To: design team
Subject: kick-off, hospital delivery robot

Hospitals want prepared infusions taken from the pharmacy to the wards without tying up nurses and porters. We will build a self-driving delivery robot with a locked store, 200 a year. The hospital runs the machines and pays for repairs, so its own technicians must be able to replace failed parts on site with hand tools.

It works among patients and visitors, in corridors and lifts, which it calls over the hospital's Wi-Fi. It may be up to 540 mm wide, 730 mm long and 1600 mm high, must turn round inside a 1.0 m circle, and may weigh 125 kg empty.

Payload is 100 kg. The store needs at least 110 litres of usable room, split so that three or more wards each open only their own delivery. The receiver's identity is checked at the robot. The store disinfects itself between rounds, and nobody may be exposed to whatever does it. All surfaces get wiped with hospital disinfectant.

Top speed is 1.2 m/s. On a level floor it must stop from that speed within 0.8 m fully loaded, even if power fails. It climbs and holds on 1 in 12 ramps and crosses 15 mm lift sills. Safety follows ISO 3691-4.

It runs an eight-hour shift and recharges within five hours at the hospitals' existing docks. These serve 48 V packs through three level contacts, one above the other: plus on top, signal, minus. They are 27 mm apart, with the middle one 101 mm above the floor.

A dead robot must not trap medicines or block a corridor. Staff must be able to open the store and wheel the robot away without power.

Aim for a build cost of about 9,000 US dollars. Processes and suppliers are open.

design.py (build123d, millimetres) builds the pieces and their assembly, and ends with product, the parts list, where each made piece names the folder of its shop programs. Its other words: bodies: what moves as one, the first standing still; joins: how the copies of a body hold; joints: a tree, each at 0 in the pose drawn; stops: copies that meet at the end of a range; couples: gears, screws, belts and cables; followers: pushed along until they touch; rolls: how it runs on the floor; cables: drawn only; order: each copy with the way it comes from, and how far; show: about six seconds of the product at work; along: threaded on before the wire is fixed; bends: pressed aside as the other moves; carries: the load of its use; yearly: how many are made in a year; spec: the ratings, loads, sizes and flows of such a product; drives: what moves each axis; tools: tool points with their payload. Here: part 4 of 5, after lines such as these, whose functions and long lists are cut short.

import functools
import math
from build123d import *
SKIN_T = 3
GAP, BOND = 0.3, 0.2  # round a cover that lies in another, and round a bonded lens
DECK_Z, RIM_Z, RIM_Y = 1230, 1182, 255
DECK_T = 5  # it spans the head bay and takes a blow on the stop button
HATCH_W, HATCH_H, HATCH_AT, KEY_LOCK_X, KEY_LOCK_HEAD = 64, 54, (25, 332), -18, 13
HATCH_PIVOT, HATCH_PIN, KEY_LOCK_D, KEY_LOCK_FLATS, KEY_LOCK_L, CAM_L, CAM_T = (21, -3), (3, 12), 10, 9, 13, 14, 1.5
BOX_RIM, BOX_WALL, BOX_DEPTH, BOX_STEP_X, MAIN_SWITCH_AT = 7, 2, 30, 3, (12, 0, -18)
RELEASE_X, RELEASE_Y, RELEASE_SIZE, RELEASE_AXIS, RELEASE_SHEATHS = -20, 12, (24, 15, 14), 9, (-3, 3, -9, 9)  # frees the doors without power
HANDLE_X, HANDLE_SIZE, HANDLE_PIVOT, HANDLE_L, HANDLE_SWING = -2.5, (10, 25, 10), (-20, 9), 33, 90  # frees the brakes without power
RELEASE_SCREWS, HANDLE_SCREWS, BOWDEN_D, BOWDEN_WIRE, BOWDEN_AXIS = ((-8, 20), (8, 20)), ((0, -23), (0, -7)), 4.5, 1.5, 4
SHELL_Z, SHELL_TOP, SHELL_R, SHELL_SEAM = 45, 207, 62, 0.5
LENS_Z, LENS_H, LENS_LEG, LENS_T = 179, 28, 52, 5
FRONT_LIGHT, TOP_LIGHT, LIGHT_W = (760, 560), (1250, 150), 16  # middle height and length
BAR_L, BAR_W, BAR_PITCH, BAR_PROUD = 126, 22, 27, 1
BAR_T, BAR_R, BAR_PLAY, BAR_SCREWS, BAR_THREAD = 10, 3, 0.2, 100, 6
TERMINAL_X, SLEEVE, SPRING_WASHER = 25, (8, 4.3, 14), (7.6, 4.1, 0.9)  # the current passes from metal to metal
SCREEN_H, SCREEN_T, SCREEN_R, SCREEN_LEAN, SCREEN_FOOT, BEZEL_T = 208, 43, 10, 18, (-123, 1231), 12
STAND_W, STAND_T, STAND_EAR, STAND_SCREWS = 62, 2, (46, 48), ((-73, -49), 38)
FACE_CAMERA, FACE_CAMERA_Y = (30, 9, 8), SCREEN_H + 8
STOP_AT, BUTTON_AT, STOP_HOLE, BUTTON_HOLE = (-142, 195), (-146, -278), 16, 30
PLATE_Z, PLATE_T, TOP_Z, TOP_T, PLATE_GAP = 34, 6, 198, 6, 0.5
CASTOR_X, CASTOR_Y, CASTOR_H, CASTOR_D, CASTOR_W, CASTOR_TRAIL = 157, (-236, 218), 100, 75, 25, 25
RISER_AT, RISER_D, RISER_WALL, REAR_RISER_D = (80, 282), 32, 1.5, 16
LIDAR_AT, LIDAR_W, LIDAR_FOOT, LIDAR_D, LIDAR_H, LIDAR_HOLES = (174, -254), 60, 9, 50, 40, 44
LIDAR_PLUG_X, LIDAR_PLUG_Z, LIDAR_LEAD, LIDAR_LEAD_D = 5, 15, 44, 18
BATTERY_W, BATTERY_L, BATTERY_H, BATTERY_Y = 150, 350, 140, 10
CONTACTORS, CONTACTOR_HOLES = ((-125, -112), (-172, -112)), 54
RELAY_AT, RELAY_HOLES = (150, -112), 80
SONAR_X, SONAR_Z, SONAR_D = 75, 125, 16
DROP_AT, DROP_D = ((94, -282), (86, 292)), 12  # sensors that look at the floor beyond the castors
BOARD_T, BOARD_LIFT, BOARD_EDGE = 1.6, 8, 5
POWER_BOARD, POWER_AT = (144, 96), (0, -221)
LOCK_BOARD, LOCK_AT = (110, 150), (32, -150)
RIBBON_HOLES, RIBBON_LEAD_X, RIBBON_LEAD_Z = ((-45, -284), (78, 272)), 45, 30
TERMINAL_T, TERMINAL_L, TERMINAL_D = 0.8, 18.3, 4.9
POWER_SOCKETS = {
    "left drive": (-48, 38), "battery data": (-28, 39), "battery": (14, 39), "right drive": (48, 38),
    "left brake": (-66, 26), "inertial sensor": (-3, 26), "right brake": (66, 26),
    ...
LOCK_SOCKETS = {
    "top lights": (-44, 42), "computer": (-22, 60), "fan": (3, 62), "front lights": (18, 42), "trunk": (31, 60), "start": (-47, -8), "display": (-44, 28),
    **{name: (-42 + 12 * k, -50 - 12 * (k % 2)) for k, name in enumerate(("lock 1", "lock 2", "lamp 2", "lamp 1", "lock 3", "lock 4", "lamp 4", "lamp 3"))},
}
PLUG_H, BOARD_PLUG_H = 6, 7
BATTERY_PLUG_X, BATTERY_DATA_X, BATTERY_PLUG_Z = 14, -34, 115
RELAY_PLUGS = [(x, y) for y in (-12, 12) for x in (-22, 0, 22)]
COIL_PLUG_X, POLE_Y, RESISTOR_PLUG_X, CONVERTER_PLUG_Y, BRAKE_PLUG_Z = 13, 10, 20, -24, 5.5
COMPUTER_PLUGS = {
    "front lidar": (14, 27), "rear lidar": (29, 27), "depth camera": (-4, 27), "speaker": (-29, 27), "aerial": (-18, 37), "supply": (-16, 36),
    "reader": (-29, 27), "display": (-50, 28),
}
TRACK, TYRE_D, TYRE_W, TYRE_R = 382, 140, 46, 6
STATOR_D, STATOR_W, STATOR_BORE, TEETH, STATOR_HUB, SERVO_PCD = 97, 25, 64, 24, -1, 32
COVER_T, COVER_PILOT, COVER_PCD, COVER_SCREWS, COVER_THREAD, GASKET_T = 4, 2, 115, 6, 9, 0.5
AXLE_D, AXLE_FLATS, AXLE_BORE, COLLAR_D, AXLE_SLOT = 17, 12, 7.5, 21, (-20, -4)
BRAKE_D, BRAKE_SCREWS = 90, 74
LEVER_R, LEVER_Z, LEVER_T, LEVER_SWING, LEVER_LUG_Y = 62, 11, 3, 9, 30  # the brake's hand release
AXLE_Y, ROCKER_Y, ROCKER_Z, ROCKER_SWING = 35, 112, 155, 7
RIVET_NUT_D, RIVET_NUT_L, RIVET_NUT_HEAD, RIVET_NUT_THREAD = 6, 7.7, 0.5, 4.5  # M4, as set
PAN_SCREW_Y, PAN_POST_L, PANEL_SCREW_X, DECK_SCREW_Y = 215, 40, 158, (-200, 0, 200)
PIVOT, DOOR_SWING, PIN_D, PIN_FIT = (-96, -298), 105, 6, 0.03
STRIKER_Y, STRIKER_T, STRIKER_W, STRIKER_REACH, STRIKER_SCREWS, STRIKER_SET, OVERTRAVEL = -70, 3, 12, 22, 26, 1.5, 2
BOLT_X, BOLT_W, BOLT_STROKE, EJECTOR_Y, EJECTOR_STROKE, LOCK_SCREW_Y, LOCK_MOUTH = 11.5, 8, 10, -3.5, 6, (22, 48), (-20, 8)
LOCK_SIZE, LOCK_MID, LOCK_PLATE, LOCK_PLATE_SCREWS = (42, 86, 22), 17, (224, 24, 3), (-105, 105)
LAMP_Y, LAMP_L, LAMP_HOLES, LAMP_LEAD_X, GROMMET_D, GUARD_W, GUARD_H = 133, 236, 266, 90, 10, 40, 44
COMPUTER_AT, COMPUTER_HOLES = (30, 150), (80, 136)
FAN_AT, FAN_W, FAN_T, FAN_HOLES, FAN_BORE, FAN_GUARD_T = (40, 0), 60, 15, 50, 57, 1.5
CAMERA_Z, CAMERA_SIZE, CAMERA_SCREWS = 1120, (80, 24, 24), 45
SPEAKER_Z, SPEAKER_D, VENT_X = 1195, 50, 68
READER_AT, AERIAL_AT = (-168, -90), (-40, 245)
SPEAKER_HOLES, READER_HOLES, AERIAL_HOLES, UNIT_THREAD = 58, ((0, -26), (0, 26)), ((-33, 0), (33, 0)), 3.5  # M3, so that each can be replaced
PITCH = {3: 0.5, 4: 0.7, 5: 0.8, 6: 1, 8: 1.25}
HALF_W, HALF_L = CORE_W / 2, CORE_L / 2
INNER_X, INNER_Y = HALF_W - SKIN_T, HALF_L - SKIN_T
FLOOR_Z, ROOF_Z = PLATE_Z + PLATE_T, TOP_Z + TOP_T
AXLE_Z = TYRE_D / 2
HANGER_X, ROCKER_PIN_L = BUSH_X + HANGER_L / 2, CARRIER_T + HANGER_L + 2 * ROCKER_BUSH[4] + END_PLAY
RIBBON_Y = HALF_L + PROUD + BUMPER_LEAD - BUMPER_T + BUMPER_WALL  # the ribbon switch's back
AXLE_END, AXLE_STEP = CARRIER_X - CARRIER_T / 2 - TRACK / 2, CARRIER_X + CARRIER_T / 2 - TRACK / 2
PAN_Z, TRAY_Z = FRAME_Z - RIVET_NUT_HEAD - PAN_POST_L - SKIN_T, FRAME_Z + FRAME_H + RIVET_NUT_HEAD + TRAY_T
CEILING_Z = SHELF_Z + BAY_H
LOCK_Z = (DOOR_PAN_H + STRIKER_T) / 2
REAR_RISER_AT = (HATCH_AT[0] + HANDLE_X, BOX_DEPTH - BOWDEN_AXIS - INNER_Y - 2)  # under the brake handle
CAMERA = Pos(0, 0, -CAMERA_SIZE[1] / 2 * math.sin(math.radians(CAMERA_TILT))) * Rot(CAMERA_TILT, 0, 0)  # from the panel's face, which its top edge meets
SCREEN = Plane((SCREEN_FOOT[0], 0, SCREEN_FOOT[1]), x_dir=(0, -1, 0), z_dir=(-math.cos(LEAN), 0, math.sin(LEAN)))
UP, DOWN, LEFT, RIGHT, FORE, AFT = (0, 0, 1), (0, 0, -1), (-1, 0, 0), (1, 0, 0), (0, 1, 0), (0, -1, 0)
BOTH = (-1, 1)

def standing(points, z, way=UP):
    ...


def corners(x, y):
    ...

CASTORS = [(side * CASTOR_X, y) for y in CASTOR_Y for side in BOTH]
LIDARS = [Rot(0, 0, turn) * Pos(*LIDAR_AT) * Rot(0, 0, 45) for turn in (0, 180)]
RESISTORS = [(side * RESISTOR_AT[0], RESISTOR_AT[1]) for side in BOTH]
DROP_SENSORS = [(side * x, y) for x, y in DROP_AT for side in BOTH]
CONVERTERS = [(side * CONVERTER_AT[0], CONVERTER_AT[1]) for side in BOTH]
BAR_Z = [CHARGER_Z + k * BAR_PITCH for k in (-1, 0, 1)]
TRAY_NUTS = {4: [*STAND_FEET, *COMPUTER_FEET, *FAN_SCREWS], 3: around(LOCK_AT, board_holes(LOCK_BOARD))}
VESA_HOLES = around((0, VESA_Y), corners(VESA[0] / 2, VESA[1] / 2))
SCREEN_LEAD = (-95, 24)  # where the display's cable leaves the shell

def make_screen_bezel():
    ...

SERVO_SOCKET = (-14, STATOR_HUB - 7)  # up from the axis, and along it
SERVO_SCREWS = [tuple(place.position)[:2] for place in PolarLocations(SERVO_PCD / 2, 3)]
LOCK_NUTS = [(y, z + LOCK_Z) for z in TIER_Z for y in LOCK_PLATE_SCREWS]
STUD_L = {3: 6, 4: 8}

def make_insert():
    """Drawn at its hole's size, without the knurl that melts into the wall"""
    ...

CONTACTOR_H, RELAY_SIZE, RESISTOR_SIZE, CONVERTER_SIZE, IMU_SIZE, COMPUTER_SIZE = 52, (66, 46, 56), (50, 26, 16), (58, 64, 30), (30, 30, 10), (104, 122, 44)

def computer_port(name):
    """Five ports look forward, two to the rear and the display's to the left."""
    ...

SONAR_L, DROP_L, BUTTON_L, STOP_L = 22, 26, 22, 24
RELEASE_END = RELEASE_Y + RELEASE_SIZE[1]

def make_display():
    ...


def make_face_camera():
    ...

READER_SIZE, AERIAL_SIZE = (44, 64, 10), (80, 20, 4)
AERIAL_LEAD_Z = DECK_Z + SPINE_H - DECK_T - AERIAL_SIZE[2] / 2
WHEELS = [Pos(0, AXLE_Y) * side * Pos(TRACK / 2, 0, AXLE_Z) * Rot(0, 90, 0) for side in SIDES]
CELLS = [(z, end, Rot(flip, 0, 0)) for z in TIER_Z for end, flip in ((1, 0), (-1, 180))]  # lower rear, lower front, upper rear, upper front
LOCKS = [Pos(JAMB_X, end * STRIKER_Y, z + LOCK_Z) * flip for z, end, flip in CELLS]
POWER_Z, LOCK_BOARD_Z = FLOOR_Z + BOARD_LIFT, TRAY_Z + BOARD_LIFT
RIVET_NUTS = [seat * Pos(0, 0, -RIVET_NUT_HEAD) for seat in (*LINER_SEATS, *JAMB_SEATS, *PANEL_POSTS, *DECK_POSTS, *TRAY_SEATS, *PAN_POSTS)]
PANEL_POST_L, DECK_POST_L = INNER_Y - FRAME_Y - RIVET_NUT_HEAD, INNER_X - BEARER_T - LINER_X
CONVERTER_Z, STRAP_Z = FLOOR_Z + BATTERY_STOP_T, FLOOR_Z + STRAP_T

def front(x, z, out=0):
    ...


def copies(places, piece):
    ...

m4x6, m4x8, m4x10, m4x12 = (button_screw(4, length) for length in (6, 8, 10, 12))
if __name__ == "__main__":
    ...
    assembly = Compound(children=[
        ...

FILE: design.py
        *copies([SCREEN.location * place for place in standing(VESA_HOLES, -SCREEN_T, DOWN)], make_insert()),  # Screen insert
        *copies([SCREEN.location * place for place in standing(VESA_HOLES, -SCREEN_T - STAND_T, DOWN)], m4x10),  # Screen screw
        SCREEN.location * make_screen_bezel(),  # Screen bezel-1
        SCREEN.location * make_display(),  # Display-1
        SCREEN.location * Pos(0, FACE_CAMERA_Y) * make_face_camera(),  # Face camera-1
    ])


# ---------------------------------------------------------------- cables


def lead(d, colour, *way, bend=4):
    """A cable along straight runs, bent to so many diameters where there is room; a body's name holds for the points after it."""
    body, bodies, points = "frame", [], []
    for item in way:
        if isinstance(item, str):
            body = item
        else:
            bodies.append(body)
            points.append(Vector(item))
    runs = [b - a for a, b in zip(points, points[1:])]
    slopes = [0, *[math.tan(math.radians(a.get_angle(b)) / 2) for a, b in zip(runs, runs[1:])], 0]
    through = [(bodies[0], points[0], runs[0])]
    for k in range(1, len(runs)):
        radius = min(bend * d, *[(runs[j].length - 0.5) / (slopes[j] + slopes[j + 1]) for j in (k - 1, k)])
        through += [(bodies[k], points[k] + run.normalized() * side * radius * slopes[k], run) for side, run in zip(BOTH, runs[k - 1:])]
    through.append((bodies[-1], points[-1], runs[-1]))
    return {"d": d, "finish": f"{colour} rubber", "through": [[name, [round(v, 2) for v in p], [round(v, 3) for v in run.normalized()]] for name, p, run in through]}


def twin(d, colours, side, *points):
    """Two wires side by side; side is the way from one to the other at the start."""
    points, side = [Vector(p) for p in points], Vector(side) * 0.52 * d
    runs = [(b - a).normalized() for a, b in zip(points, points[1:])]
    shifts = [side]
    for before, after in zip(runs, runs[1:]):
        slip = side.dot(after) / (1 + before.dot(after))
        shifts.append(side - before * slip)
        side -= (before + after) * slip
    return [lead(d, colour, *[p + shift * hand for p, shift in zip(points, [*shifts, side])]) for hand, colour in zip(BOTH, colours)]


def up_from(board, name, z, shift=0):
    """Out of a board's socket, and straight up to that height."""
    centre, sockets, seat = {"power": (POWER_AT, POWER_SOCKETS, POWER_Z), "lock": (LOCK_AT, LOCK_SOCKETS, LOCK_BOARD_Z)}[board]
    x, y = centre[0] + sockets[name][0] + shift, centre[1] + sockets[name][1]
    return (x, y, seat + BOARD_T + BOARD_PLUG_H), (x, y, z)


def down_to(x, y, z, end):
    return (x, y, z), (x, y, end)


def alley(name, x, z, y):
    """From the power board into the alley beside the battery, and forward along it."""
    socket, top = up_from("power", name, z)
    return socket, top, (x, max(top[1], ALLEY_MOUTH), z), (x, y, z)


def relay_plug(k, z):
    return down_to(RELAY_AT[0] + RELAY_PLUGS[k][0], RELAY_AT[1] + RELAY_PLUGS[k][1], z, FLOOR_Z + RELAY_SIZE[2] + PLUG_H)


def riser(name, low, high):
    return (RISER_X[name], RISER_AT[1], low), (RISER_X[name], RISER_AT[1], high)


def port(name, lead_in=20):
    place = Pos(*COMPUTER_AT, TRAY_Z) * computer_port(name)
    return [(place * Pos(0, 0, PLUG_H + out)).position for out in (lead_in, 0)]


def brake_lead(side, name, z):
    x = side * (TRACK / 2 + AXLE_STEP + BRAKE_PLUG_Z)
    return lead(
        3.5, "blue", *up_from("power", f"{name} brake", z), (side * 110, -170, z), (x, -120, z), (x, -50, z), (x, -20, z + 10), f"{name} carrier",
        *down_to(x, AXLE_Y, z + 10, AXLE_Z + BRAKE_D / 2 - 1 + PLUG_H),
    )


def brake_cables(side, name):
    """The sheath from the handle's base down the rear riser to the brake's lug, and in it the wire from handle to lever."""
    x, y = REAR_RISER_AT[0] + side * (BOWDEN_D + GAP) / 2, BOX_DEPTH - BOWDEN_AXIS - INNER_Y
    lug, z, high, radius = side * (TRACK / 2 + AXLE_STEP + LEVER_Z + LEVER_T / 2), AXLE_Z + LEVER_R, 158, 40
    way = (x, y, high), (side * 100, -190, high), (lug, -150, high), (lug, -112, high), f"{name} carrier", (lug, -58, z)
    return [
        lead(BOWDEN_D, "red", (x, y, HANDLE_FOOT), *way, (lug, AXLE_Y - LEVER_LUG_Y - 2, z), bend=radius / BOWDEN_D),
        lead(BOWDEN_WIRE, "grey", "brake handle", (x, y, HANDLE_FOOT + 2), "frame", *way, f"{name} brake lever", (lug, AXLE_Y - 4, z), bend=radius / BOWDEN_WIRE),
    ]


def lidar_lead(k, side, z):
    """Out of one of a lidar's plugs, and down through the top plate to that height."""
    plug_end, turn = ((LIDARS[k] * Pos(side * LIDAR_PLUG_X, y)).position for y in (LIDAR_D / 2 + PLUG_H, LIDAR_LEAD))
    return (plug_end.X, plug_end.Y, ROOF_Z + LIDAR_PLUG_Z), *down_to(turn.X, turn.Y, ROOF_Z + LIDAR_PLUG_Z, z)


def ribbon_lead(end, z):
    x, y = RIBBON_HOLES[end > 0]
    low = PLATE_Z - 9
    return (end * RIBBON_LEAD_X, end * RIBBON_Y, RIBBON_LEAD_Z), (end * RIBBON_LEAD_X, end * (HALF_L - 8), RIBBON_LEAD_Z), (x, y, low), (x, y, z)


def release_cable(k):
    """From the ring behind the hatch up the rear cavity, and in over a bay's roof in wide bends, with slack to draw the lock out."""
    x, y, low = HATCH_AT[0] + RELEASE_X + RELEASE_SHEATHS[k], BOX_DEPTH - RELEASE_AXIS - INNER_Y, HATCH_AT[1] + RELEASE_END
    eye, lane = (LOCKS[k] * Pos(LOCK_SIZE[0], LOCK_MID + 20)).position + Vector(0, 0, 6), x - 12
    return lead(
        3, "red", (x, y, low), (x, y, low + 40), (lane, -RISER_AT[1], 600), (lane, -RISER_AT[1], eye.Z), (lane, eye.Y + 30, eye.Z), (-80, eye.Y + 30, eye.Z), (-120, eye.Y, eye.Z),
        eye, bend=12,
    )


def cell_lead(name, z):
    """From the lock board down the rear cavity, to just above a bay's roof."""
    x = LOCK_AT[0] + LOCK_SOCKETS[name][0] * 3 / 8
    return *up_from("lock", name, HEAD_Z), (x, -RISER_AT[1], HEAD_Z), (x, -RISER_AT[1], z + LOCK_Z)


RISER_X = {name: RISER_AT[0] + x for name, x in (("front lidar", -11), ("main switch", -6.4), ("trunk", -0.3), ("stop", 6.1), ("rear lidar", 11.2))}
INNER_ALLEY, OUTER_ALLEY, ALLEY_MOUTH, OVER_Z, UNDER_LID_Z, HEAD_Z = 86, 96, -205, 190, 194.5, 1244
HANDLE_FOOT = HATCH_AT[1] + HANDLE_PIVOT[0] - 7
SWITCH_X, TERMINAL_Y = HATCH_AT[0] + MAIN_SWITCH_AT[0], BAR_T - BAR_PROUD + SLEEVE[2] + TERMINAL_D / 2 - HALF_L
POLE_Z, COIL_Z = FLOOR_Z + CONTACTOR_H, FLOOR_Z + CONTACTOR_H - 8 + PLUG_H
BATTERY_PLUGS_Z, BATTERY_PLUGS_Y = STRAP_Z + BATTERY_PLUG_Z, [BATTERY_Y + end * (BATTERY_L / 2 + PLUG_H) for end in BOTH]
STRIP_X, STRIP_Y = (half - (SKIN_T + LENS_T) / 2 - 2 for half in (HALF_W, HALF_L))
STRIP_END_X, STRIP_END_Y = (half - SHELL_R - LENS_LEG + 12 for half in (HALF_W, HALF_L))
LEDS_Y, PORTS_Z = HALF_L - LENS_T - 1, TRAY_Z + COMPUTER_PLUGS["speaker"][1]

# Supply rails
#   48 V battery, 30 Ah, 40 A: switched by its protection board from the main switch; charged at 8 A from the outer bars through three diodes side by side and a 10 A fuse
#   48 V drives, 7 A rated, 28 A peak (510 W at the shafts of each): 30 A fuse, both contactors in series, then 15 A for each wheel and its braking resistor
#   24 V, 8 A: converter on a 5 A fuse; 2.5 A for safety relay, coils and brakes; 1.6 A for drive logic and base lights; by the trunk, 3.15 A for the locks,
#     1.6 A for the lamps and 1 A for fan and head lights
#   12 V, 8 A: converter on a 3 A fuse; 1.6 A for lidars, sonars, drop and inertial sensors; by the trunk, 5 A for the computer and 1.6 A for the display
#   5 V: the computer's USB ports, and a regulator on the lock board
# Drivers and inputs
#   wheel motors and encoders: the servo board in each hub, by one cable (2 x 1.5 mm2, CAN, resistor, enable, brake) through the hollow axle; its chopper feeds a braking resistor
#   stop button (two channels, up the riser) and ribbon switches: inputs of the safety relay, which comes back only when the start button is pressed and let go
#   enable: the relay's instant output, through both lidars' field contacts and the brake handle's switch, to each servo board's quick stop and to the lock board;
#     when it opens, the motors brake at once, at 1.5 m/s2, which on the level doesn't tip it at any payload: from 1.2 m/s in 0.8 s and 0.5 m;
#     on ramps the computer holds it to 0.5 m/s, and downhill sets 0.68 m/s2 instead, by the inertial sensor's slope
#   contactor coils and brakes: the relay's outputs that open 1 s later; each servo board switches its brake's return, and so parks on it
#   without power, the handle behind the hatch frees both brakes, and the ring beside it draws the locks' bolts, by pull cables
#   locks, lights, fan and start button: lock board; the lamps' current runs through a relay and all four door switches in series, and is read back
#   lidars (Ethernet), depth camera, card reader, display with face camera (USB), speaker and aerial: computer
#   servo boards, battery gauge and inertial sensor (CAN); sonars, drop sensors and lock board (RS485): by the trunk to the computer's two ports
#   middle charging bar: a clamped transistor stage on the power board, which bears 60 V
CABLES = [
    # power board: battery, charging bars, contactors, drives, brakes, resistors, converters, sensors and lights
    lead(
        7, "red", *up_from("power", "battery", 80), *[(BATTERY_PLUG_X, BATTERY_PLUGS_Y[0] - 23, z) for z in (115, BATTERY_PLUGS_Z)],
        (BATTERY_PLUG_X, BATTERY_PLUGS_Y[0], BATTERY_PLUGS_Z),
    ),
    *[
        lead(d, colour, *up_from("power", name, BATTERY_PLUGS_Z), (x, BATTERY_PLUGS_Y[0], BATTERY_PLUGS_Z))
        for d, colour, name, x in ((5, "orange", "charge out", -BATTERY_PLUG_X), (3, "black", "battery data", BATTERY_DATA_X))
    ],
    *[
        lead(3, colour, *up_from("power", "charge in", z, 4 * k - 4), (4 * k - 18, TERMINAL_Y, z), (TERMINAL_X - TERMINAL_L, TERMINAL_Y, z))
        for k, (z, colour) in enumerate(zip(BAR_Z, ("black", "yellow", "red")))
    ],
    *[
        lead(4.5, "red", *up_from("power", "contactors", z, side * 3.6), (-30, -204, z), (-105, -160, z), *down_to(x, y - POLE_Y, z, POLE_Z))
        for side, z, (x, y) in zip(BOTH, (144, 149), CONTACTORS)
    ],
    lead(4.5, "red", *[p for (x, y), way in zip(CONTACTORS, BOTH) for p in down_to(x, y + POLE_Y, 115, POLE_Z)[::way]]),

    *[lead(
        5.5, "orange", *alley(f"{name} drive", side * INNER_ALLEY, 116, -80), (side * INNER_ALLEY, -45, AXLE_Z - 14), f"{name} carrier",
        (side * INNER_ALLEY, -5, AXLE_Z), (side * INNER_ALLEY, AXLE_Y, AXLE_Z), (side * (TRACK / 2 + AXLE_SLOT[0] + 6), AXLE_Y, AXLE_Z - 1),
        (side * (TRACK / 2 + SERVO_SOCKET[1]), AXLE_Y, AXLE_Z - SERVO_SOCKET[0]),
    ) for side, name in zip(BOTH, ("left", "right"))],
    *[brake_lead(side, name, 164) for side, name in zip(BOTH, ("left", "right"))],
    *[
        lead(
            4, "white", *up_from("power", f"{name} resistor", 155), (side * 56, -180, 155), (side * OUTER_ALLEY, -170, 155), (side * OUTER_ALLEY, y, 155),
            *down_to(x - side * RESISTOR_PLUG_X, y, 155, TOP_Z - RESISTOR_SIZE[2] - PLUG_H),
        )
        for side, name, (x, y) in zip(BOTH, ("left", "right"), RESISTORS)
    ],
    *[
        lead(6, "grey", *alley(name, side * INNER_ALLEY, 130, y + CONVERTER_PLUG_Y), *down_to(x, y + CONVERTER_PLUG_Y, 130, CONVERTER_Z + CONVERTER_SIZE[2] + PLUG_H))
        for side, name, (x, y) in zip(BOTH, ("24 V", "12 V"), CONVERTERS)
    ],
    *[
        lead(4, "black", *alley(f"{name} sonar", side * INNER_ALLEY, 139, 215), (side * SONAR_X, 255, SONAR_Z), (side * SONAR_X, HALF_L - SONAR_L, SONAR_Z))
        for side, name in zip(BOTH, ("left", "right"))
    ],
    *[
        lead(3, "black", *up_from("power", f"rear {name} drop", 85), *down_to(x, y, 85, PLATE_Z + DROP_L))
        for name, (x, y) in zip(("left", "right"), DROP_SENSORS[:2])
    ],
    *[
        lead(3, "black", *alley(f"front {name} drop", side * OUTER_ALLEY, 123, 260), *down_to(x, y, 123, PLATE_Z + DROP_L))
        for side, name, (x, y) in zip(BOTH, ("left", "right"), DROP_SENSORS[2:])
    ],
    lead(3, "black", *up_from("power", "rear lidar", 170), (80, -232, 170), *lidar_lead(0, -1, 170)[::-1]),
    lead(3, "black", *alley("front lidar", -OUTER_ALLEY, 172, 215), *lidar_lead(1, -1, 172)[::-1]),
    *[
        lead(4, "white", *up_from("power", f"{name} lights", 130), (side * 44, -STRIP_Y, LENS_Z), (side * STRIP_END_X, -STRIP_Y, LENS_Z))
        for side, name in zip(BOTH, ("left", "right"))
    ],
    *[lead(4, "white", *[(side * x, end * y, LENS_Z) for end in BOTH for x, y in ((STRIP_X, STRIP_END_Y), (STRIP_X, 185), (198, 155))[::-end]]) for side in BOTH],
    lead(3, "black", *up_from("power", "inertial sensor", UNDER_LID_Z), (0, -50, UNDER_LID_Z), (0, -IMU_SIZE[1] / 2 - PLUG_H, TOP_Z - IMU_SIZE[2] / 2)),
    # safety relay: power board (supply, enable, brakes and restart), coils, ribbon switches and stop button
    lead(4.5, "yellow", *up_from("power", "safety relay", 146), (105, -185, 146), *relay_plug(1, 146)),
    *[
        lead(
            3.5, "grey", *down_to(x + COIL_PLUG_X, y, OVER_Z, COIL_Z)[::-1], (-80, lane, OVER_Z), (105, lane, OVER_Z), *relay_plug(k, OVER_Z),
        )
        for k, lane, (x, y) in zip((0, 2), (-135, -142), CONTACTORS)
    ],
    *twin(2, ("yellow", "black"), RIGHT, *ribbon_lead(-1, 186), (100, -175, 186), (185, -135, 186), (185, -112, 130), *relay_plug(5, 130)),
    *twin(2, ("yellow", "black"), RIGHT, *ribbon_lead(1, 100), (OUTER_ALLEY, 235, 147), (OUTER_ALLEY, -45, 147), *relay_plug(3, 135)),
    lead(
        4.5, "yellow", *relay_plug(4, 125)[::-1], (130, -55, 140), (OUTER_ALLEY, -25, 177), (OUTER_ALLEY, 180, 177), (RISER_X["stop"], 235, 182), *riser("stop", 182, 1266),
        (-65, STOP_AT[1], 1266), (-65, STOP_AT[1], DECK_Z - 19), (STOP_AT[0] + STOP_HOLE / 2, STOP_AT[1], DECK_Z - 19),
    ),
    # rear riser
    *[cable for side, name in zip(BOTH, ("left", "right")) for cable in brake_cables(side, name)],
    lead(3, "blue", *down_to(REAR_RISER_AT[0], REAR_RISER_AT[1] - 3, HANDLE_FOOT, 145), *up_from("power", "brake handle", 145)[::-1]),
    # the rest of the riser
    lead(8, "black", *alley("trunk", INNER_ALLEY, 173, 180), (RISER_X["trunk"], 235, 163), *riser("trunk", 163, 1257), *up_from("lock", "trunk", 1257)[::-1]),
    lead(
        4, "green", *lidar_lead(1, 1, 180), (RISER_X["front lidar"], 228, 186), (RISER_X["front lidar"], 255, 186), *riser("front lidar", 184, PORTS_Z),
        (RISER_X["front lidar"], 258, PORTS_Z), *port("front lidar", 10),
    ),
    lead(
        4, "green", *lidar_lead(0, 1, 178), (108, -228, 178), (OUTER_ALLEY, -180, 170), (OUTER_ALLEY, 215, 170), (RISER_X["rear lidar"], 250, 174),
        *riser("rear lidar", 174, PORTS_Z), (RISER_X["rear lidar"], 258, PORTS_Z), *port("rear lidar", 10),
    ),
    lead(
        4, "brown", (BATTERY_PLUG_X, BATTERY_PLUGS_Y[1], BATTERY_PLUGS_Z), (BATTERY_PLUG_X, 225, BATTERY_PLUGS_Z), (RISER_X["main switch"], 255, 154),
        *riser("main switch", 154, 272),
        (RISER_X["main switch"], -290, 272), (RISER_X["main switch"], -290, HATCH_AT[1]), (RISER_X["main switch"], -259, HATCH_AT[1]),
        (SWITCH_X, -259, HATCH_AT[1]), (SWITCH_X, 17 - MAIN_SWITCH_AT[2] - INNER_Y, HATCH_AT[1]),
    ),
    # store
    *[
        lead(
            4, "grey", *(way := cell_lead(f"lock {k}", z)), (way[-1][0], end * (STRIKER_Y + LOCK_MID) + 50, z + LOCK_Z),
            (-70, end * (STRIKER_Y + LOCK_MID) + 50, z + LOCK_Z), (-110, end * (STRIKER_Y + LOCK_MID), z + LOCK_Z),
            (lock * Pos(LOCK_SIZE[0] + PLUG_H, LOCK_MID)).position,
        )
        for k, ((z, end, _), lock) in enumerate(zip(CELLS, LOCKS), 1)
    ],
    *[
        lead(
            4, "purple", *(way := cell_lead(f"lamp {k}", z)), (way[-1][0], -end * LAMP_Y, z + LOCK_Z),
            *down_to(LAMP_LEAD_X, -end * LAMP_Y, z + LOCK_Z, z + CEILING_Z - 2.5),
        )
        for k, (z, end, _) in enumerate(CELLS, 1)
    ],
    *[release_cable(k) for k in range(len(CELLS))],
    # head
    lead(5, "black", *up_from("lock", "computer", TRAY_Z + COMPUTER_PLUGS["supply"][1]), port("supply")[1]),
    *twin(
        1.4, ("red", "black"), RIGHT, *up_from("lock", "fan", 1232), (FAN_AT[0], -55, 1232), (FAN_AT[0], -55, TRAY_Z + FAN_T / 2),
        (FAN_AT[0], FAN_AT[1] - FAN_W / 2, TRAY_Z + FAN_T / 2),
    ),
    lead(
        4, "white", *up_from("lock", "front lights", 1256), (54, RISER_AT[1], 1256), (54, RISER_AT[1], 1090), (0, LEDS_Y, 1050),
        (0, LEDS_Y, FRONT_LIGHT[0] + FRONT_LIGHT[1] / 2 - 10),
    ),
    lead(
        4, "white", *up_from("lock", "top lights", TOP_LIGHT[0]), (-12, 250, TOP_LIGHT[0]), (-88, 275, TOP_LIGHT[0]), (-88, LEDS_Y, TOP_LIGHT[0]),
        (10 - TOP_LIGHT[1] / 2, LEDS_Y, TOP_LIGHT[0]),
    ),
    lead(
        3, "blue", *up_from("lock", "start", 1238), (-45, -180, 1238), (-100, BUTTON_AT[1], DECK_Z - 18),
        (BUTTON_AT[0] + BUTTON_HOLE / 2, BUTTON_AT[1], DECK_Z - 18),
    ),
    lead(
        4, "black", *[(front(0, CAMERA_Z) * CAMERA * Pos(0, CAMERA_SIZE[1] / 2 + out, 7 - CAMERA_SIZE[2])).position for out in (0, 8)], (0, INNER_Y - 11, CAMERA_Z + 40),
        (26, RISER_AT[1], 1180), (26, RISER_AT[1], PORTS_Z), port("depth camera")[1],
    ),
    *twin(1.4, ("red", "black"), RIGHT, (0, INNER_Y - 16, SPEAKER_Z), (0, RISER_AT[1], SPEAKER_Z), (0, RISER_AT[1], PORTS_Z), port("speaker")[1]),
    lead(
        2, "black", (AERIAL_AT[0] + AERIAL_SIZE[0] / 2, AERIAL_AT[1], AERIAL_LEAD_Z), (12, AERIAL_AT[1], AERIAL_LEAD_Z),
        *port("aerial", AERIAL_AT[1] - COMPUTER_AT[1] - COMPUTER_SIZE[1] / 2 - PLUG_H),
    ),
    lead(3, "black", *down_to(*READER_AT, TRAY_Z + 2, DECK_Z - DECK_T - READER_SIZE[2])[::-1], (-30, -72, TRAY_Z + 2), (-30, 30, TRAY_Z + 2), *port("reader")),
    lead(4.5, "black", *[SCREEN.from_local_coords((SCREEN_LEAD[0] - 3, SCREEN_LEAD[1], z)) for z in (-24, -SCREEN_T - 15)], *port("display", 12)),
    lead(
        3, "red", *[SCREEN.from_local_coords((SCREEN_LEAD[0] + 3, SCREEN_LEAD[1], z)) for z in (-24, -SCREEN_T - 15)], (-45, 70, 1240), (-24, 45, 1240), (-24, -95, 1240),
        *up_from("lock", "display", 1240)[::-1],
    ),
    lead(0.5, "orange", *[SCREEN.from_local_coords((0, y, -7)) for y in (FACE_CAMERA_Y - FACE_CAMERA[1] / 2, SCREEN_H - 9)]),
]


# ---------------------------------------------------------------- product


def made(name, material, finish, **more):
    return {name: {"folder": name.lower().replace(" ", "_"), "material": material, "finish": finish, **more}}


def bought(name, sold_as, material, finish, grams, **more):
    return {name: {"bought": sold_as, "material": material, "finish": finish, "grams": grams, **more}}


def thread(male, d, start, end, pitch=None):
    return {"male": male, "d": d, "pitch": pitch or PITCH[d], "from": list(start), "to": list(end)}


def bought_standoff(name, d, length, grams):
    threads = [thread(True, d, (0, 0, 0), (0, 0, -STUD_L[d])), thread(False, d, (0, 0, length), (0, 0, length - STUD_L[d]))]
    return bought(name, f"hexagon standoff M{d} x {length:g}, male-female", "brass", "nickel", grams, threads=threads)


def panel_unit(name, nut_name, sold_as, material, finish, grams, d, depth):
    """A unit in a panel hole, and the nut that comes with it."""
    return {
        **bought(name, sold_as, material, finish, grams, threads=[thread(True, d, (0, 0, -0.5), (0, 0, -depth), 1)]),
        **bought(nut_name, f"panel nut M{d} x 1", "brass", "nickel", d / 4, threads=[thread(False, d, (0, 0, 0), (0, 0, 4), 1)]),
    }


def n(name, *numbers):
    return [f"{name}-{k}" for k in numbers]


def span(name, last, first=1):
    return n(name, *range(first, last + 1))


def share(name, k, count):
    """The k-th set of count copies."""
    return span(name, k * count, (k - 1) * count + 1)


def pairs(first, second, how):
    return [[a, b, how] for a, b in zip(first * len(second) if len(first) == 1 else first, second)]


def put(names, way=None, travel=40, **more):
    step = {"put": [names] if isinstance(names, str) else names, **more}
    return {**step, "from": list(way), "travel": travel} if way else step


def group(name, *steps):
    return {"group": name, "steps": list(steps)}


WHITE, BLACK, STEEL, ALLOY, STAINLESS = "#f2f0f2 plastic", "#18181a plastic", "mild steel S235", "aluminium 6061-T6", "stainless steel 304"
GREEN, FRAME_STEEL = "#8dffb0 plastic", "structural steel S355"
MOTOR = "outer-rotor frameless servo motor kit 108 x 25, 48 V, 8.5 N m at 5.5 A to 200 rpm, with CANopen drive board, quick stop, brake output and magnetic encoder"
BRAKE = "flat spring-applied holding brake 8 N m, 24 V 18 W, hollow, 90 x 28, with hand release"  # the pair holds 230 N, the loaded robot on 6.5 degrees
CASTOR = "swivel castor, top plate 77 x 67 for M6, 75 x 25 polyurethane, 75 kg"
LOCK = "solenoid cabinet lock 24 V 18 W in pulses, stroke 10, with sprung ejector 15 N, door switch 3 A and manual release"
LAMP = "UV-C lamp T5 6 W in a batten with ballast, 24 V"
KEY_LOCK = "miniature cam lock M10 x 13, quarter turn, with key"
STOP = "short-body emergency stop, 16 mm bush, 30 mm mushroom, two NC contacts 24 V 1 A, twist to release"
RELEASE = "spring-return ring pull for four Bowden cables, stroke 10"
HANDLE = "latching lever for two Bowden cables, stroke 10, with NC switch"
SCREWS = {  # screws in metal go in with medium threadlocker, but for the terminal screws
    "ISO7380 M3x6": ["Board screw", "Lamp screw", "Servo screw", "Cam screw", "Release screw"],
    "ISO7380 M3x8": ["Camera screw", "Speaker screw"],
    "ISO7380 M3x12": ["Lidar screw"],
    "ISO7380 M4x6": ["Guard screw"],
    "ISO7380 M4x8": [
        "Unit screw", "Resistor screw", "Sensor screw", "Slot screw", "Pan screw", "Panel screw", "Strap screw", "Striker screw", "Stand screw", "Lock screw",
        "Lock plate screw",
    ],
    "ISO7380 M4x10": ["Deck screw", "Jamb screw", "Computer screw", "Screen screw"],
    "ISO7380 M4x12": ["Shell screw", "Tray screw", "Liner screw"],
    "ISO7380 M4x16": ["Ear screw"],
    "ISO7380 M4x25": ["Fan screw"],
    "ISO7380 M5x20": ["Arm screw", "Block screw"],
    "ISO7380 M6x20": ["Plate screw"],
    "ISO10642 M3x8": ["Deck top screw", "Deck unit screw"],
    "ISO10642 M6x20": ["Top screw", "Spacer screw", "Hanger screw"],
    "ISO10642 M6x25": ["Bracket screw"],
    "ISO4762 M3x12": ["Cover screw"],
    "ISO4762 M4x16": ["Bar screw"],
    "ISO4762 M4x20": ["Terminal screw"],
    "ISO4762 M5x25": ["Hinge screw"],
    "ISO4762 M5x40": ["Brake screw"],
    "ISO4762 M6x12": ["Castor screw"],
    "ISO4762 M6x25": ["Clamp screw"],
    "ISO4762 M8x16": ["End screw"],
    "ISO4762 M8x20": ["Post screw"],
    "TAPPING 3.5x13": ["Boss screw"],
    "CLINCH M3": ["Lamp nut", "Board nut", "Deck nut"],  # the lamp nuts in the hardened grade for stainless sheet
    "CLINCH M4": ["Tray nut", "Striker nut", "Jamb nut"],
    "INSERT M4x8": ["Screen insert"],
    "ISO2338 6x30": ["Hinge pin"],
    "ISO2338 5x16": ["Hanger pin"],
    "ISO2338 3x12": ["Hatch pin"],
    "BEARING 6902": ["Rim bearing inner", "Rim bearing outer"],
    "BEARING 6003": ["Cover bearing inner", "Cover bearing outer"],
    "SWITCH rocker": ["Main switch"],
}
PIECES = {
    **made("Base plate", STEEL, "black paint"),
    **made("Top plate", ALLOY, "aluminium"),
    **made("Base post", ALLOY, "aluminium"),
    **made("Plate spacer", ALLOY, "aluminium"),
    **made("Castor spacer", ALLOY, "aluminium"),
    **made("Cabinet post", "free-cutting steel 11SMnPb30", "blackened steel"),
    **made("Riser tube", "aluminium 6063-T6", "black paint"),
    **made("Rocker pin", "steel C45", "steel"),
    **made("Buffer", "rubber NR", "black rubber"),
    **made("Stop post", ALLOY, "aluminium"),
    **made("Rocker hanger", ALLOY, "aluminium"),
    **made("Carrier", ALLOY, "aluminium"),
    **made("Axle clamp", STEEL, "zinc steel"),
    **made("Axle", "alloy steel 42CrMo4", "steel"),
    **made("Wheel rim", ALLOY, "aluminium"),
    **made("Wheel cover", ALLOY, "aluminium"),
    **made("Cover gasket", "card", "green card"),
    **made("Tyre", "rubber NR", "#3a3a3c rubber"),
    **made("Battery tray", "steel DC01", "zinc steel"),
    **made("Battery strap", "steel DC01", "zinc steel"),
    **made("Battery stop", "steel DC01", "zinc steel"),
    **made("Power board", "FR4", "green plastic"),
    **made("Lock board", "FR4", "green plastic"),
    **made("Charging block", "phenolic laminate", BLACK),
    **made("Charging bar", "phosphor bronze", "#a88a78 bronze"),
    **made("Rear shell", "ABS", WHITE),
    **made("Front shell", "ABS", WHITE),
    **made("Corner lens", "acrylic", GREEN),
    **made("Bumper", "rubber EPDM", "black rubber"),
    **made("Slot cover", "ABS", BLACK),
    **{k: v for name in ("Upright", "Bottom rail", "Side rail", "End rail", "Hinge post") for k, v in made(name, FRAME_STEEL, "grey paint").items()},
    **made("Cabinet pan", "ABS", WHITE),
    **{k: v for name in ("Liner wall", "Liner floor", "Liner roof", "Divider", "Lamp guard", "Striker") for k, v in made(name, STAINLESS, "stainless steel").items()},
    **made("Hinge arm", FRAME_STEEL, "zinc steel"),
    **made("Door stile", ALLOY, "aluminium"),
    **made("Jamb", "steel DC01", "light grey paint"),
    **made("Door gasket", "rubber EPDM", "dark grey rubber"),  # 40 Shore A
    **made("Hinge block", ALLOY, "aluminium"),
    **made("Door pan", "aluminium 5052-H32", "light grey paint"),
    **{
        k: v
        for name in ("Door skin A", "Door skin B", "Side panel", "Panel boss", "Rear panel", "Front panel", "Rim strip") for k, v in made(name, "ABS", WHITE).items()
    },
    **made("Front lens", "acrylic", GREEN),
    **made("Top lens", "acrylic", GREEN),
    **made("Hatch", "PA12", "#f2f0f2 paint"),
    **made("Switch box", "PA12", "light grey plastic"),
    **made("Camera holder", "PA12", BLACK),
    **made("Electronics tray", "aluminium 5052-H32", "aluminium"),
    **made("Deck", "ABS", BLACK),
    **made("Deck bearer", "galvanised steel DX51D", "zinc steel"),
    **made("Screen stand", "steel DC01", "black paint"),
    **made("Screen shell", "PC-ABS", "#2c2d31 plastic"),
    **made("Screen bezel", "PC-ABS", BLACK),
    **made("Castor bracket", STEEL, "zinc steel"),
    **made("Splash guard", "galvanised steel DX51D", "zinc steel"),
    **made("Rear riser", "aluminium 6063-T6", "black paint"),
    **made("Cross rail", FRAME_STEEL, "grey paint"),
    **made("Lock plate", STAINLESS, "stainless steel"),
    **made("Rail rib", "ABS", WHITE),
    **made("Post rib", "ABS", WHITE),
    **{name: {"bought": standard} for standard, names in SCREWS.items() for name in names},
    **bought(
        "Stator", MOTOR, "electrical steel and copper", "copper", 1150,
        threads=[thread(False, 3, (x, y, STATOR_HUB), (x, y, STATOR_HUB + 7)) for x, y in SERVO_SCREWS],
    ),
    **bought("Servo board", MOTOR, "FR4", "green paint", 45),
    **bought("Magnet ring", MOTOR, "steel and NdFeB", "nickel", 310),
    **bought("Encoder ring", MOTOR, "ferrite", "dark grey plastic", 12),
    **bought(
        "Brake body", BRAKE, "steel", "zinc steel", 820,
        threads=[thread(False, 5, (0, end * BRAKE_SCREWS / 2, 0), (0, end * BRAKE_SCREWS / 2, 12)) for end in BOTH],
    ),
    **bought("Brake disc", BRAKE, "friction lining", "#5a4636 plastic", 45),
    **bought("Brake lever", BRAKE, "steel", "zinc steel", 30),
    **bought("Shaft seal", "shaft seal 17 x 30 x 7, form A", "rubber NBR", "black rubber", 5),
    **bought("Key", "parallel key A 5 x 5 x 12", "steel C45", "steel", 2),
    **bought("Rocker bush", "flanged plain bush 20 x 23 x 21.5, flange 30, plastic", "filled pa6 with solid lubricant", "dark grey plastic", 3.6),
    **bought("End washer", "washer ISO 7094 for M8, 9 x 28 x 3", "steel", "zinc steel", 13),
    **bought("Hinge bush", "flanged plain bush 6 x 8 x 4, flange 12, plastic", "filled pa6 with solid lubricant", "dark grey plastic", 0.2),
    **bought("Hinge washer", "four-turn wave spring 6.5 x 11 x 0.3, free height 2.9, 77 N/mm, 70 N at 2", "stainless spring steel", "stainless steel", 0.3),
    **bought("Castor plate", CASTOR, "zinc steel", "zinc steel", 153),
    **bought("Castor fork", CASTOR, "zinc steel", "zinc steel", 194),
    **bought("Castor wheel", CASTOR, "rubber", "grey", 87),
    **bought("Battery", "LiFePO4 battery pack 48 V 30 Ah, 40 A, with protection board, fuse, thermistor and CAN gauge", "lithium cells", "#2f6fc0 plastic", 13000),
    **bought("Contactor", "DC contactor 48 V 50 A, coil 24 V 3 W, with mirror contact", "PA6", "black plastic", 190),
    **bought("Safety relay", "two-channel safety relay 24 V 2 W, with instant and delayed outputs and monitored reset", "PA6", "yellow plastic", 180),
    **bought("Braking resistor", "braking resistor 10 ohm 50 W with thermal fuse, aluminium case", "aluminium", "#c9a94b paint", 45),
    **bought("Converter 24 V", "DC-DC converter 48 V to 24 V, 200 W", "aluminium", "aluminium", 260),
    **bought("Converter 12 V", "DC-DC converter 48 V to 12 V, 100 W", "aluminium", "aluminium", 260),
    **bought(
        "Lidar", "2D lidar 270 degrees, 25 m, 12 V 3 W, Ethernet, with protective-field contact", "PC", "black plastic", 170,
        threads=[thread(False, 3, (x, y, 0), (x, y, LIDAR_FOOT - 2)) for x, y in corners(LIDAR_HOLES / 2, LIDAR_HOLES / 2)],
    ),
    **bought("Inertial sensor", "six-axis inertial sensor 12 V 0.3 W, CAN", "aluminium", "red paint", 25),
    **panel_unit("Sonar", "Sonar nut", "ultrasonic sensor M16, 12 V 0.3 W, RS485", "PA6", "white plastic", 14, SONAR_D, SONAR_L),
    **panel_unit("Drop sensor", "Drop sensor nut", "optical distance sensor M12, sealed, 12 V 0.3 W, RS485", "PA6", "black plastic", 8, DROP_D, DROP_L),
    **bought("Ribbon switch", "ribbon switch 12 x 4, four-wire, 24 V, cut to length", "PVC", "yellow plastic", 70),
    **bought("Corner LEDs", "flexible addressable LED strip 24 V 2 W, self-adhesive", "polyimide", "white plastic", 5),
    **bought("Front LEDs", "flexible addressable LED strip 24 V 6 W, self-adhesive", "polyimide", "white plastic", 16),
    **bought("Top LEDs", "flexible addressable LED strip 24 V 1.5 W, self-adhesive", "polyimide", "white plastic", 4),
    **bought("Lamp batten", LAMP, "aluminium", "white paint", 130),
    **bought("Lamp tube", LAMP, "glass", "#b9a8ff plastic", 22),
    **bought("Lock case", LOCK, "zinc steel", "zinc steel", 150, threads=[thread(False, 4, (0, y, 0), (6, y, 0)) for y in LOCK_SCREW_Y]),
    **bought("Lock bolt", LOCK, "steel", "steel", 14),
    **bought("Lock ejector", LOCK, "steel", "steel", 2),
    **bought("Computer", "navigation computer 12 V 30 W, with CAN, RS485, Ethernet, USB and Wi-Fi", "aluminium", "dark grey paint", 750),
    **bought("Fan", "axial fan 60 x 60 x 15, 24 V 1.6 W", "PBT", "black plastic", 35),
    **bought("Fan guard", "wire finger guard for a 60 mm fan", "steel", "nickel", 9),
    **bought(
        "Depth camera", "stereo depth camera, USB 5 V 2.5 W", "aluminium", "black paint", 70,
        threads=[thread(False, 3, (side * CAMERA_SCREWS / 2, 0, -CAMERA_SIZE[2]), (side * CAMERA_SCREWS / 2, 0, 6 - CAMERA_SIZE[2])) for side in BOTH],
    ),
    **bought(
        "Speaker", "loudspeaker 50 mm, 8 ohm 1 W, with two ears tapped M3", "steel", "black paint", 25,
        threads=[thread(False, 3, (side * SPEAKER_HOLES / 2, 0, 0), (side * SPEAKER_HOLES / 2, 0, -3)) for side in BOTH],
    ),
    **bought(
        "Card reader", "RFID card reader 13.56 MHz, USB 5 V 0.5 W, with two M3 inserts", "ABS", "blue plastic", 25,
        threads=[thread(False, 3, (x, y, READER_SIZE[2]), (x, y, READER_SIZE[2] - UNIT_THREAD)) for x, y in READER_HOLES],
    ),
    **bought(
        "Aerial", "dual-band Wi-Fi aerial with two M3 inserts", "ABS", "black plastic", 8,
        threads=[thread(False, 3, (x, y, AERIAL_SIZE[2]), (x, y, AERIAL_SIZE[2] - UNIT_THREAD)) for x, y in AERIAL_HOLES],
    ),
    **bought("Display", "13.3 inch touch display with cover glass, 12 V 8 W, USB", "glass", "#0c1420 plastic", 720),
    **bought("Face camera", "camera module for faces and codes, 5 V 1 W, plugged into the display", "PC", "black plastic", 4),
    **panel_unit("Stop button", "Stop nut", STOP, "PA6", "black plastic", 10, STOP_HOLE, STOP_L),
    **bought("Stop head", STOP, "PA6", "red plastic", 6),
    **panel_unit("Start button", "Start nut", "flat stainless push button 30 mm, two NO contacts 24 V", "stainless steel", "stainless steel", 45, BUTTON_HOLE, BUTTON_L),
    **panel_unit("Key lock", "Key lock nut", KEY_LOCK, "zinc", "nickel", 5, KEY_LOCK_D, KEY_LOCK_L),
    **bought("Key plug", KEY_LOCK, "brass", "nickel", 4, threads=[thread(False, 3, (0, 0, -KEY_LOCK_L - CAM_T), (0, 0, 5.9 - KEY_LOCK_L))]),
    **bought("Key cam", "straight lock cam 14 x 8 x 1.5, square 4.5", "steel", "zinc steel", 1),
    **bought("Release body", RELEASE, "zinc", "nickel", 22, threads=[thread(False, 3, (x, y, 0), (x, y, 5)) for x, y in RELEASE_SCREWS]),
    **bought("Release ring", RELEASE, "steel", "red paint", 9),
    **bought("Handle base", HANDLE, "zinc", "nickel", 16, threads=[thread(False, 3, (x, y, 0), (x, y, 4.5)) for x, y in HANDLE_SCREWS]),
    **bought("Brake handle", HANDLE, "steel", "yellow paint", 5),
    **bought(
        "Rivet nut", "thin-head steel rivet nut M4 for a 6 mm hole, as set in a 2 mm wall", "steel", "zinc steel", 1.1,
        threads=[thread(False, 4, (0, 0, RIVET_NUT_THREAD - RIVET_NUT_L), (0, 0, -RIVET_NUT_L))],
    ),
    **bought("Ring terminal", "insulated ring terminal M4, 1.5 to 2.5 mm2", "copper", "blue plastic", 0.8),
    **bought("Battery pad", "self-adhesive EPDM foam pad 25 x 30 x 5", "foam", "black rubber", 0.6),
    **bought("Terminal sleeve", "brass spacer sleeve 8 x 4.3 x 14, tinned", "brass", "tin", 4),
    **bought("Terminal washer", "spring lock washer M4, DIN 127 B, 4.1 x 7.6 x 0.9", "spring steel", "zinc steel", 0.2),
    **bought("Liner shim", "slotted shims 16 x 16 for M4, packed to the gap, about 1.5", "stainless steel", "stainless steel", 2.4),
    **bought("Axle sleeve", "flared cable sleeve 6 x 7.5 x 14", "rubber", "black rubber", 0.4),
    **bought("Cable saddle", "self-adhesive wire saddle 72 x 23", "PA6", "white plastic", 4),
    **bought("Cable clip", "self-adhesive wire saddle 42 x 14", "PA6", "white plastic", 2),
    **bought("Plate grommet", "snap-in grommet 10 x 6.4, groove 6", "rubber", "black rubber", 1),
    **bought("Roof grommet", "snap-in grommet 10 x 6.4, groove 1.5", "rubber", "black rubber", 0.7),
    **bought_standoff("Board standoff", 3, BOARD_LIFT, 2),
    **bought_standoff("Pan standoff", 4, PAN_POST_L, 14),
    **bought_standoff("Panel standoff", 4, PANEL_POST_L, 12),
    **bought_standoff("Deck standoff", 4, DECK_POST_L, 7),
}

DRIVES = ((1, "right", RIGHT, LEFT), (2, "left", LEFT, RIGHT))  # number, side, outward, inward
DOORS = ((1, "lower rear", "Door skin B-1"), (2, "lower front", "Door skin A-2"), (3, "upper rear", "Door skin A-1"), (4, "upper front", "Door skin B-2"))
CASTOR_NAMES = ("rear left", "rear right", "front left", "front right")
BODIES, JOINTS, STOPS, JOINS = {"frame": ["Base plate-1"]}, [], [], []

for k, side, outward, _ in DRIVES:
    BODIES[f"{side} carrier"] = [
        *[
            f"{name}-{k}"
            for name in (
                "Carrier", "Rocker pin", "End washer", "End screw", "Castor bracket", "Axle clamp", "Axle", "Axle sleeve", "Key", "Stator", "Servo board",
                "Rim bearing inner", "Cover bearing inner", "Brake body",
            )
        ],
        *share("Bracket screw", k, 4), *share("Clamp screw", k, 4), *share("Brake screw", k, 2), *share("Servo screw", k, 3),
        f"Castor plate-{5 - k}", *share("Castor screw", 5 - k, 4),
    ]
    BODIES[f"{side} brake lever"] = [f"Brake lever-{k}"]
    BODIES[f"{side} wheel"] = [
        *[
            f"{name}-{k}"
            for name in (
                "Wheel rim", "Tyre", "Magnet ring", "Wheel cover", "Cover gasket", "Encoder ring", "Rim bearing outer", "Cover bearing outer",
                "Shaft seal", "Brake disc",
            )
        ],
        *share("Cover screw", k, COVER_SCREWS),
    ]
    JOINTS += [
        {
            "name": f"{side} suspension", "type": "hinge", "on": "frame", "moves": f"{side} carrier", "at": [outward[0] * HANGER_X, ROCKER_Y, ROCKER_Z],
            "axis": RIGHT, "range": [-ROCKER_SWING, ROCKER_SWING], "holds_by": "load",
        },
        {"name": f"{side} wheel", "type": "hinge", "on": f"{side} carrier", "moves": f"{side} wheel", "at": [outward[0] * TRACK / 2, AXLE_Y, AXLE_Z], "axis": LEFT},
        {
            "name": f"{side} brake lever", "type": "hinge", "on": f"{side} carrier", "moves": f"{side} brake lever",
            "at": list((WHEELS[k - 1] * Pos(0, 0, AXLE_STEP + LEVER_Z)).position), "axis": RIGHT, "range": [0, LEVER_SWING],
        },
    ]
    STOPS += [{"joint": f"{side} suspension", "at": end * ROCKER_SWING, "between": [f"Carrier-{k}", buffer]} for end, buffer in zip(BOTH, share("Buffer", k, 2))]
    JOINS += [
        [f"Carrier-{k}", f"Rocker pin-{k}", "press"],
        *pairs([f"Rocker hanger-{k}"], share("Rocker bush", k, 2) + share("Hanger pin", k, 2), "press"),
        *pairs([f"Axle-{k}"], [f"{name}-{k}" for name in ("Stator", "Cover bearing inner")], "press"),
        [f"Wheel rim-{k}", f"Rim bearing outer-{k}", "press"],  # both outer rings with retaining compound
        *pairs([f"Wheel rim-{k}"], [f"Tyre-{k}", f"Magnet ring-{k}"], "glue"),
        *pairs([f"Wheel cover-{k}"], [f"Cover bearing outer-{k}", f"Shaft seal-{k}"], "press"),
        [f"Wheel cover-{k}", f"Encoder ring-{k}", "glue"],
        [f"Axle-{k}", f"Axle sleeve-{k}", "press"],
    ]

for k, (name, (x, y)) in enumerate(zip(CASTOR_NAMES, CASTORS), 1):
    BODIES[f"{name} fork"], BODIES[f"{name} castor"] = [f"Castor fork-{k}"], [f"Castor wheel-{k}"]
    on = f"{name.split()[1]} carrier" if y > 0 else "frame"
    JOINTS += [
        {"name": f"{name} swivel", "type": "hinge", "on": on, "moves": f"{name} fork", "at": [x, y, CASTOR_H], "axis": UP},
        {"name": f"{name} castor", "type": "hinge", "on": f"{name} fork", "moves": f"{name} castor", "at": [x, y - CASTOR_TRAIL, CASTOR_D / 2], "axis": LEFT},
    ]

for (k, name, skin), (z, end, _), lock in zip(DOORS, CELLS, LOCKS):
    BODIES[f"{name} door"] = [
        skin, f"Door pan-{k}", f"Striker-{k}", *share("Hinge arm", k, 2), *share("Hinge bush", k, 4), *share("Arm screw", k, 4),
        *share("Door stile", k, 2), *share("Striker nut", k, 2), *share("Striker screw", k, 2),
    ]
    BODIES[f"{name} bolt"], BODIES[f"{name} ejector"] = [f"Lock bolt-{k}"], [f"Lock ejector-{k}"]
    JOINTS += [
        {
            "name": f"{name} bolt", "type": "slide", "on": "frame", "moves": f"{name} bolt", "at": list((lock * Pos(BOLT_X, 16, 0)).position),
            "axis": [0, end, 0], "range": [0, BOLT_STROKE],
        },
        {
            "name": f"{name} ejector", "type": "slide", "on": "frame", "moves": f"{name} ejector",
            "at": list((lock * Pos(STRIKER_REACH + 4, EJECTOR_Y, 0)).position), "axis": LEFT, "range": [0, EJECTOR_STROKE],
        },
        {
            "name": f"{name} door", "type": "hinge", "on": "frame", "moves": f"{name} door", "at": [PIVOT[0], end * PIVOT[1], z], "axis": [0, 0, end],
            "range": [0, DOOR_SWING], "after": {f"{name} bolt": BOLT_STROKE}, "holds_by": [f"Hinge washer-{2 * k}", f"Hinge bush-{4 * k}"],
        },
    ]
    STOPS.append({"joint": f"{name} door", "at": DOOR_SWING, "between": [f"Hinge arm-{2 * k}", f"Hinge block-{2 * k}"]})
    JOINS += [*pairs([f"Door pan-{k}"], [skin, *share("Door stile", k, 2)], "glue"), *pairs([f"Door pan-{k}"], share("Striker nut", k, 2), "press")]

BODIES |= {"stop head": ["Stop head-1"], "hatch": ["Hatch-1", "Key lock-1", "Key lock nut-1"], "key": ["Key plug-1", "Key cam-1", "Cam screw-1"]}
BODIES |= {"release ring": ["Release ring-1"], "brake handle": ["Brake handle-1"]}
JOINTS += [
    {
        "name": "door release", "type": "slide", "on": "frame", "moves": "release ring",
        "at": [HATCH_AT[0] + RELEASE_X, BOX_DEPTH - RELEASE_AXIS - INNER_Y, HATCH_AT[1] + RELEASE_Y], "axis": DOWN, "range": [0, BOLT_STROKE],
        "after": {"key": 90, "hatch": 90},
    },
    {
        "name": "brake handle", "type": "hinge", "on": "frame", "moves": "brake handle",
        "at": [HATCH_AT[0] + HANDLE_X, BOX_DEPTH - HANDLE_PIVOT[1] - INNER_Y, HATCH_AT[1] + HANDLE_PIVOT[0]], "axis": RIGHT, "range": [0, HANDLE_SWING],
        "after": {"key": 90, "hatch": 90}, "holds_by": ["Brake handle-1", "Handle base-1"],
    },
    {"name": "stop button", "type": "slide", "on": "frame", "moves": "stop head", "at": [*STOP_AT, DECK_Z], "axis": DOWN, "range": [0, 4]},
    {
        "name": "hatch", "type": "hinge", "on": "frame", "moves": "hatch",
        "at": [HATCH_AT[0] + HATCH_PIVOT[0], -INNER_Y - HATCH_PIVOT[1], HATCH_AT[1]], "axis": UP, "range": [0, 90], "after": {"key": 90}, "holds_by": "hand",
    },
    {"name": "key", "type": "hinge", "on": "hatch", "moves": "key", "at": [HATCH_AT[0] + KEY_LOCK_X, -INNER_Y, HATCH_AT[1]], "axis": AFT, "range": [0, 90]},
]
STOPS += [{"joint": "hatch", "at": angle, "between": ["Hatch-1", "Switch box-1"]} for angle in (0, 90)]
STOPS += [{"joint": "brake handle", "at": angle, "between": ["Brake handle-1", "Handle base-1"]} for angle in (0, HANDLE_SWING)]

NUT_TUBES = [  # in the order of RIVET_NUTS
    *span("Upright", 4) * 4, *n("Upright", 1, 1, 1, 1, 3, 3, 3, 3), *n("Side rail", 2, 2, 2, 2, 4, 4), *n("End rail", 1, 3, 5) * 2, *n("End rail", 2, 4, 6) * 2,
    *n("Side rail", 3, 3, 3, 4, 4, 4), *n("Side rail", 4, 3) * 2, *n("Bottom rail", 2, 1) * 2,
]
JOINS += [
    # the frame is MIG welded in a jig, the liners TIG welded and ground smooth
    *[[f"Upright-{u}", rail, "weld"] for u in (1, 3) for rail in ("Bottom rail-2", *n("Side rail", 2, 4))],
    *[[f"Upright-{u}", rail, "weld"] for u in (2, 4) for rail in ("Bottom rail-1", *n("Side rail", 1, 3))],
    *[[cross, rail, "weld"] for cross in span("Cross rail", 2) for rail in span("Bottom rail", 2)],
    *[[tube, rail, "weld"] for tube in (*n("Upright", 1, 2), "Hinge post-1") for rail in n("End rail", 1, 3, 5)],
    *[[tube, rail, "weld"] for tube in (*n("Upright", 3, 4), "Hinge post-2") for rail in n("End rail", 2, 4, 6)],
    *[
        [f"{a}-{k}", f"{b}-{k}", "weld"]
        for k in (1, 2) for a, b in (("Liner wall", "Liner floor"), ("Liner wall", "Liner roof"), ("Liner floor", "Divider"), ("Liner roof", "Divider"))
    ],

    *pairs(NUT_TUBES, span("Rivet nut", len(RIVET_NUTS)), "crimp"),
    *[pair for k in (1, 2) for pair in pairs([f"Liner roof-{k}"], share("Lamp nut", k, 4), "press")],
    *pairs(["Electronics tray-1"], span("Tray nut", len(TRAY_NUTS[4])) + span("Board nut", 4), "press"),
    *pairs(["Screen shell-1"], span("Screen insert", 4), "press"),  # melted in
    *pairs(span("Hinge block", 8), span("Hinge pin", 8), "press"),
    *[pair for k in range(1, 9) for pair in pairs([f"Hinge arm-{k}"], share("Hinge bush", k, 2), "press")],
    *pairs(["Jamb-1"], span("Jamb nut", len(LOCK_NUTS)), "press"),
    *[pair for k in (1, 2) for pair in pairs([f"Deck bearer-{k}"], share("Deck nut", k, 3), "press")],
    ["Switch box-1", "Main switch-1", "snap"],
    # ABS to ABS and to acrylic is solvent bonded; the rest takes elastic adhesive or acrylic foam tape
    *pairs(["Base plate-1"], span("Bumper", 2), "glue"),
    *pairs(span("Stop post", 4), span("Buffer", 4), "glue"),
    *pairs(span("Bumper", 2), span("Ribbon switch", 2), "glue"),
    *pairs(["Top plate-1"], ["Riser tube-1", "Rear riser-1"], "glue"),
    *pairs(n("Battery strap", 1, 1, 2, 2) + n("End rail", 2, 4, 6, 3, 5), span("Cable saddle", 4) + span("Cable clip", 5), "glue"),
    *pairs(n("Battery strap", 1, 1, 2, 2), span("Battery pad", 4), "glue"),
    *pairs(["Rear shell-1"], n("Corner lens", 1, 2), "glue"),
    *pairs(["Front shell-1"], n("Corner lens", 3, 4), "glue"),
    *pairs(span("Corner lens", 4), span("Corner LEDs", 4), "glue"),
    *pairs(["Jamb-1"], span("Door gasket", 4), "glue"),
    *[pair for k in (1, 2) for pair in pairs([f"Side panel-{k}"], share("Panel boss", k, 4), "glue")],
    *[pair for k, panel in ((1, "Rear panel-1"), (2, "Front panel-1")) for pair in pairs([panel], [f"Rail rib-{k}", *share("Post rib", k, 2)], "glue")],
    *pairs(["Switch box-1"], ["Rear panel-1", *span("Hatch pin", 2)], "glue"),
    *pairs(["Front panel-1"], ["Front lens-1", "Top lens-1", "Camera holder-1"], "glue"),
    *pairs(["Front lens-1", "Top lens-1"], ["Front LEDs-1", "Top LEDs-1"], "glue"),
    *pairs(span("Deck bearer", 2), span("Rim strip", 2), "glue"),
    *pairs(["Screen bezel-1"], ["Screen shell-1", "Display-1", "Face camera-1"], "glue"),
]

CAMERA_WAY = Plane(front(0, CAMERA_Z) * CAMERA).z_dir
ORDER = []
for k, side, outward, inward in DRIVES:
    ORDER += [
        group(
            f"{side} rim", put(f"Wheel rim-{k}"), put([f"Rim bearing inner-{k}", f"Rim bearing outer-{k}"], inward, 50),
            put(f"Magnet ring-{k}", inward, 50), put(f"Tyre-{k}", outward, 55),
        ),
        group(
            f"{side} cover", put(f"Wheel cover-{k}"), put([f"Cover bearing inner-{k}", f"Cover bearing outer-{k}"], outward),
            put(f"Shaft seal-{k}", inward), put(f"Encoder ring-{k}", outward),
        ),
        group(f"{side} stator", put(f"Stator-{k}"), put(f"Servo board-{k}", inward), put(share("Servo screw", k, 3), inward)),
        group(
            f"{side} hanger", put(f"Rocker hanger-{k}"), put(share("Hanger pin", k, 2), UP), put(f"Rocker bush-{2 * k - 1}", inward), put(f"Rocker bush-{2 * k}", outward),
        ),
        group(f"{side} beam", put(f"Carrier-{k}"), put(f"Rocker pin-{k}", inward, 100), put(f"Castor bracket-{k}", DOWN), put(share("Bracket screw", k, 4), DOWN)),
        group(
            f"{side} drive", put(f"Axle-{k}"), put(f"Key-{k}", UP), put(f"@{side} stator", outward, 50), put(f"@{side} rim", outward, 60),
            put(f"Cover gasket-{k}", inward, 80), put(f"@{side} cover", inward, 80), put(share("Cover screw", k, COVER_SCREWS), inward),
            put([f"Brake body-{k}", f"Brake disc-{k}", f"Brake lever-{k}"], inward, 70), put(f"@{side} beam", inward, 100), put(f"Axle clamp-{k}", DOWN),
            put(share("Clamp screw", k, 4), DOWN),
            put(share("Brake screw", k, 2), inward, 50), put(f"Axle sleeve-{k}", inward),
            put(f"@{side} hanger", outward, 90), put(f"End washer-{k}", outward), put(f"End screw-{k}", outward),
        ),
    ]
ORDER += [
    # built aside
    *[group(f"stop {k}", put(f"Stop post-{k}"), put(f"Buffer-{k}", DOWN)) for k in range(1, 5)],
    group(
        "charger", put("Charging block-1"), put(span("Charging bar", 3), AFT), put(span("Bar screw", 6), FORE),
        *[put(span(name, 3), FORE) for name in ("Terminal sleeve", "Ring terminal", "Terminal washer", "Terminal screw")],
    ),
    *[group(f"strap {k}", put(f"Battery strap-{k}"), put(share("Battery pad", k, 2), DOWN)) for k in (1, 2)],
    group(
        "lid", put("Top plate-1"), put(span("Castor spacer", 8), DOWN), *[put(f"@stop {k}", DOWN) for k in range(1, 5)], put(span("Spacer screw", 12), UP),
        put(span("Lidar", 2), UP), put(span("Lidar screw", 4), DOWN), put(span("Cabinet post", 4), UP), put(span("Post screw", 4), DOWN),
        put(["Riser tube-1", "Rear riser-1"], UP), put(["Inertial sensor-1", *span("Braking resistor", 2)], DOWN), put(span("Sensor screw", 2) + span("Resistor screw", 4), DOWN),
        put("@right drive", DOWN, 120), put("@left drive", DOWN, 120), put(span("Hanger screw", 8), UP),
    ),
    *[group(f"light {k}", put(f"Corner lens-{k}"), put(f"Corner LEDs-{k}", (-i, -j, 0))) for k, (i, j) in enumerate(corners(1, 1), 1)],
    group("rear shell", put("Rear shell-1"), put("@light 1", (-1, -1, 0), 90), put("@light 2", (1, -1, 0), 90)),
    group(
        "front shell", put("Front shell-1"), put("@light 3", (-1, 1, 0), 90), put("@light 4", (1, 1, 0), 90), put(span("Sonar", 2), FORE),
        put(span("Sonar nut", 2), AFT),
    ),
    *[group(f"bumper {k}", put(f"Bumper-{k}"), put(f"Ribbon switch-{k}", DOWN)) for k in (1, 2)],
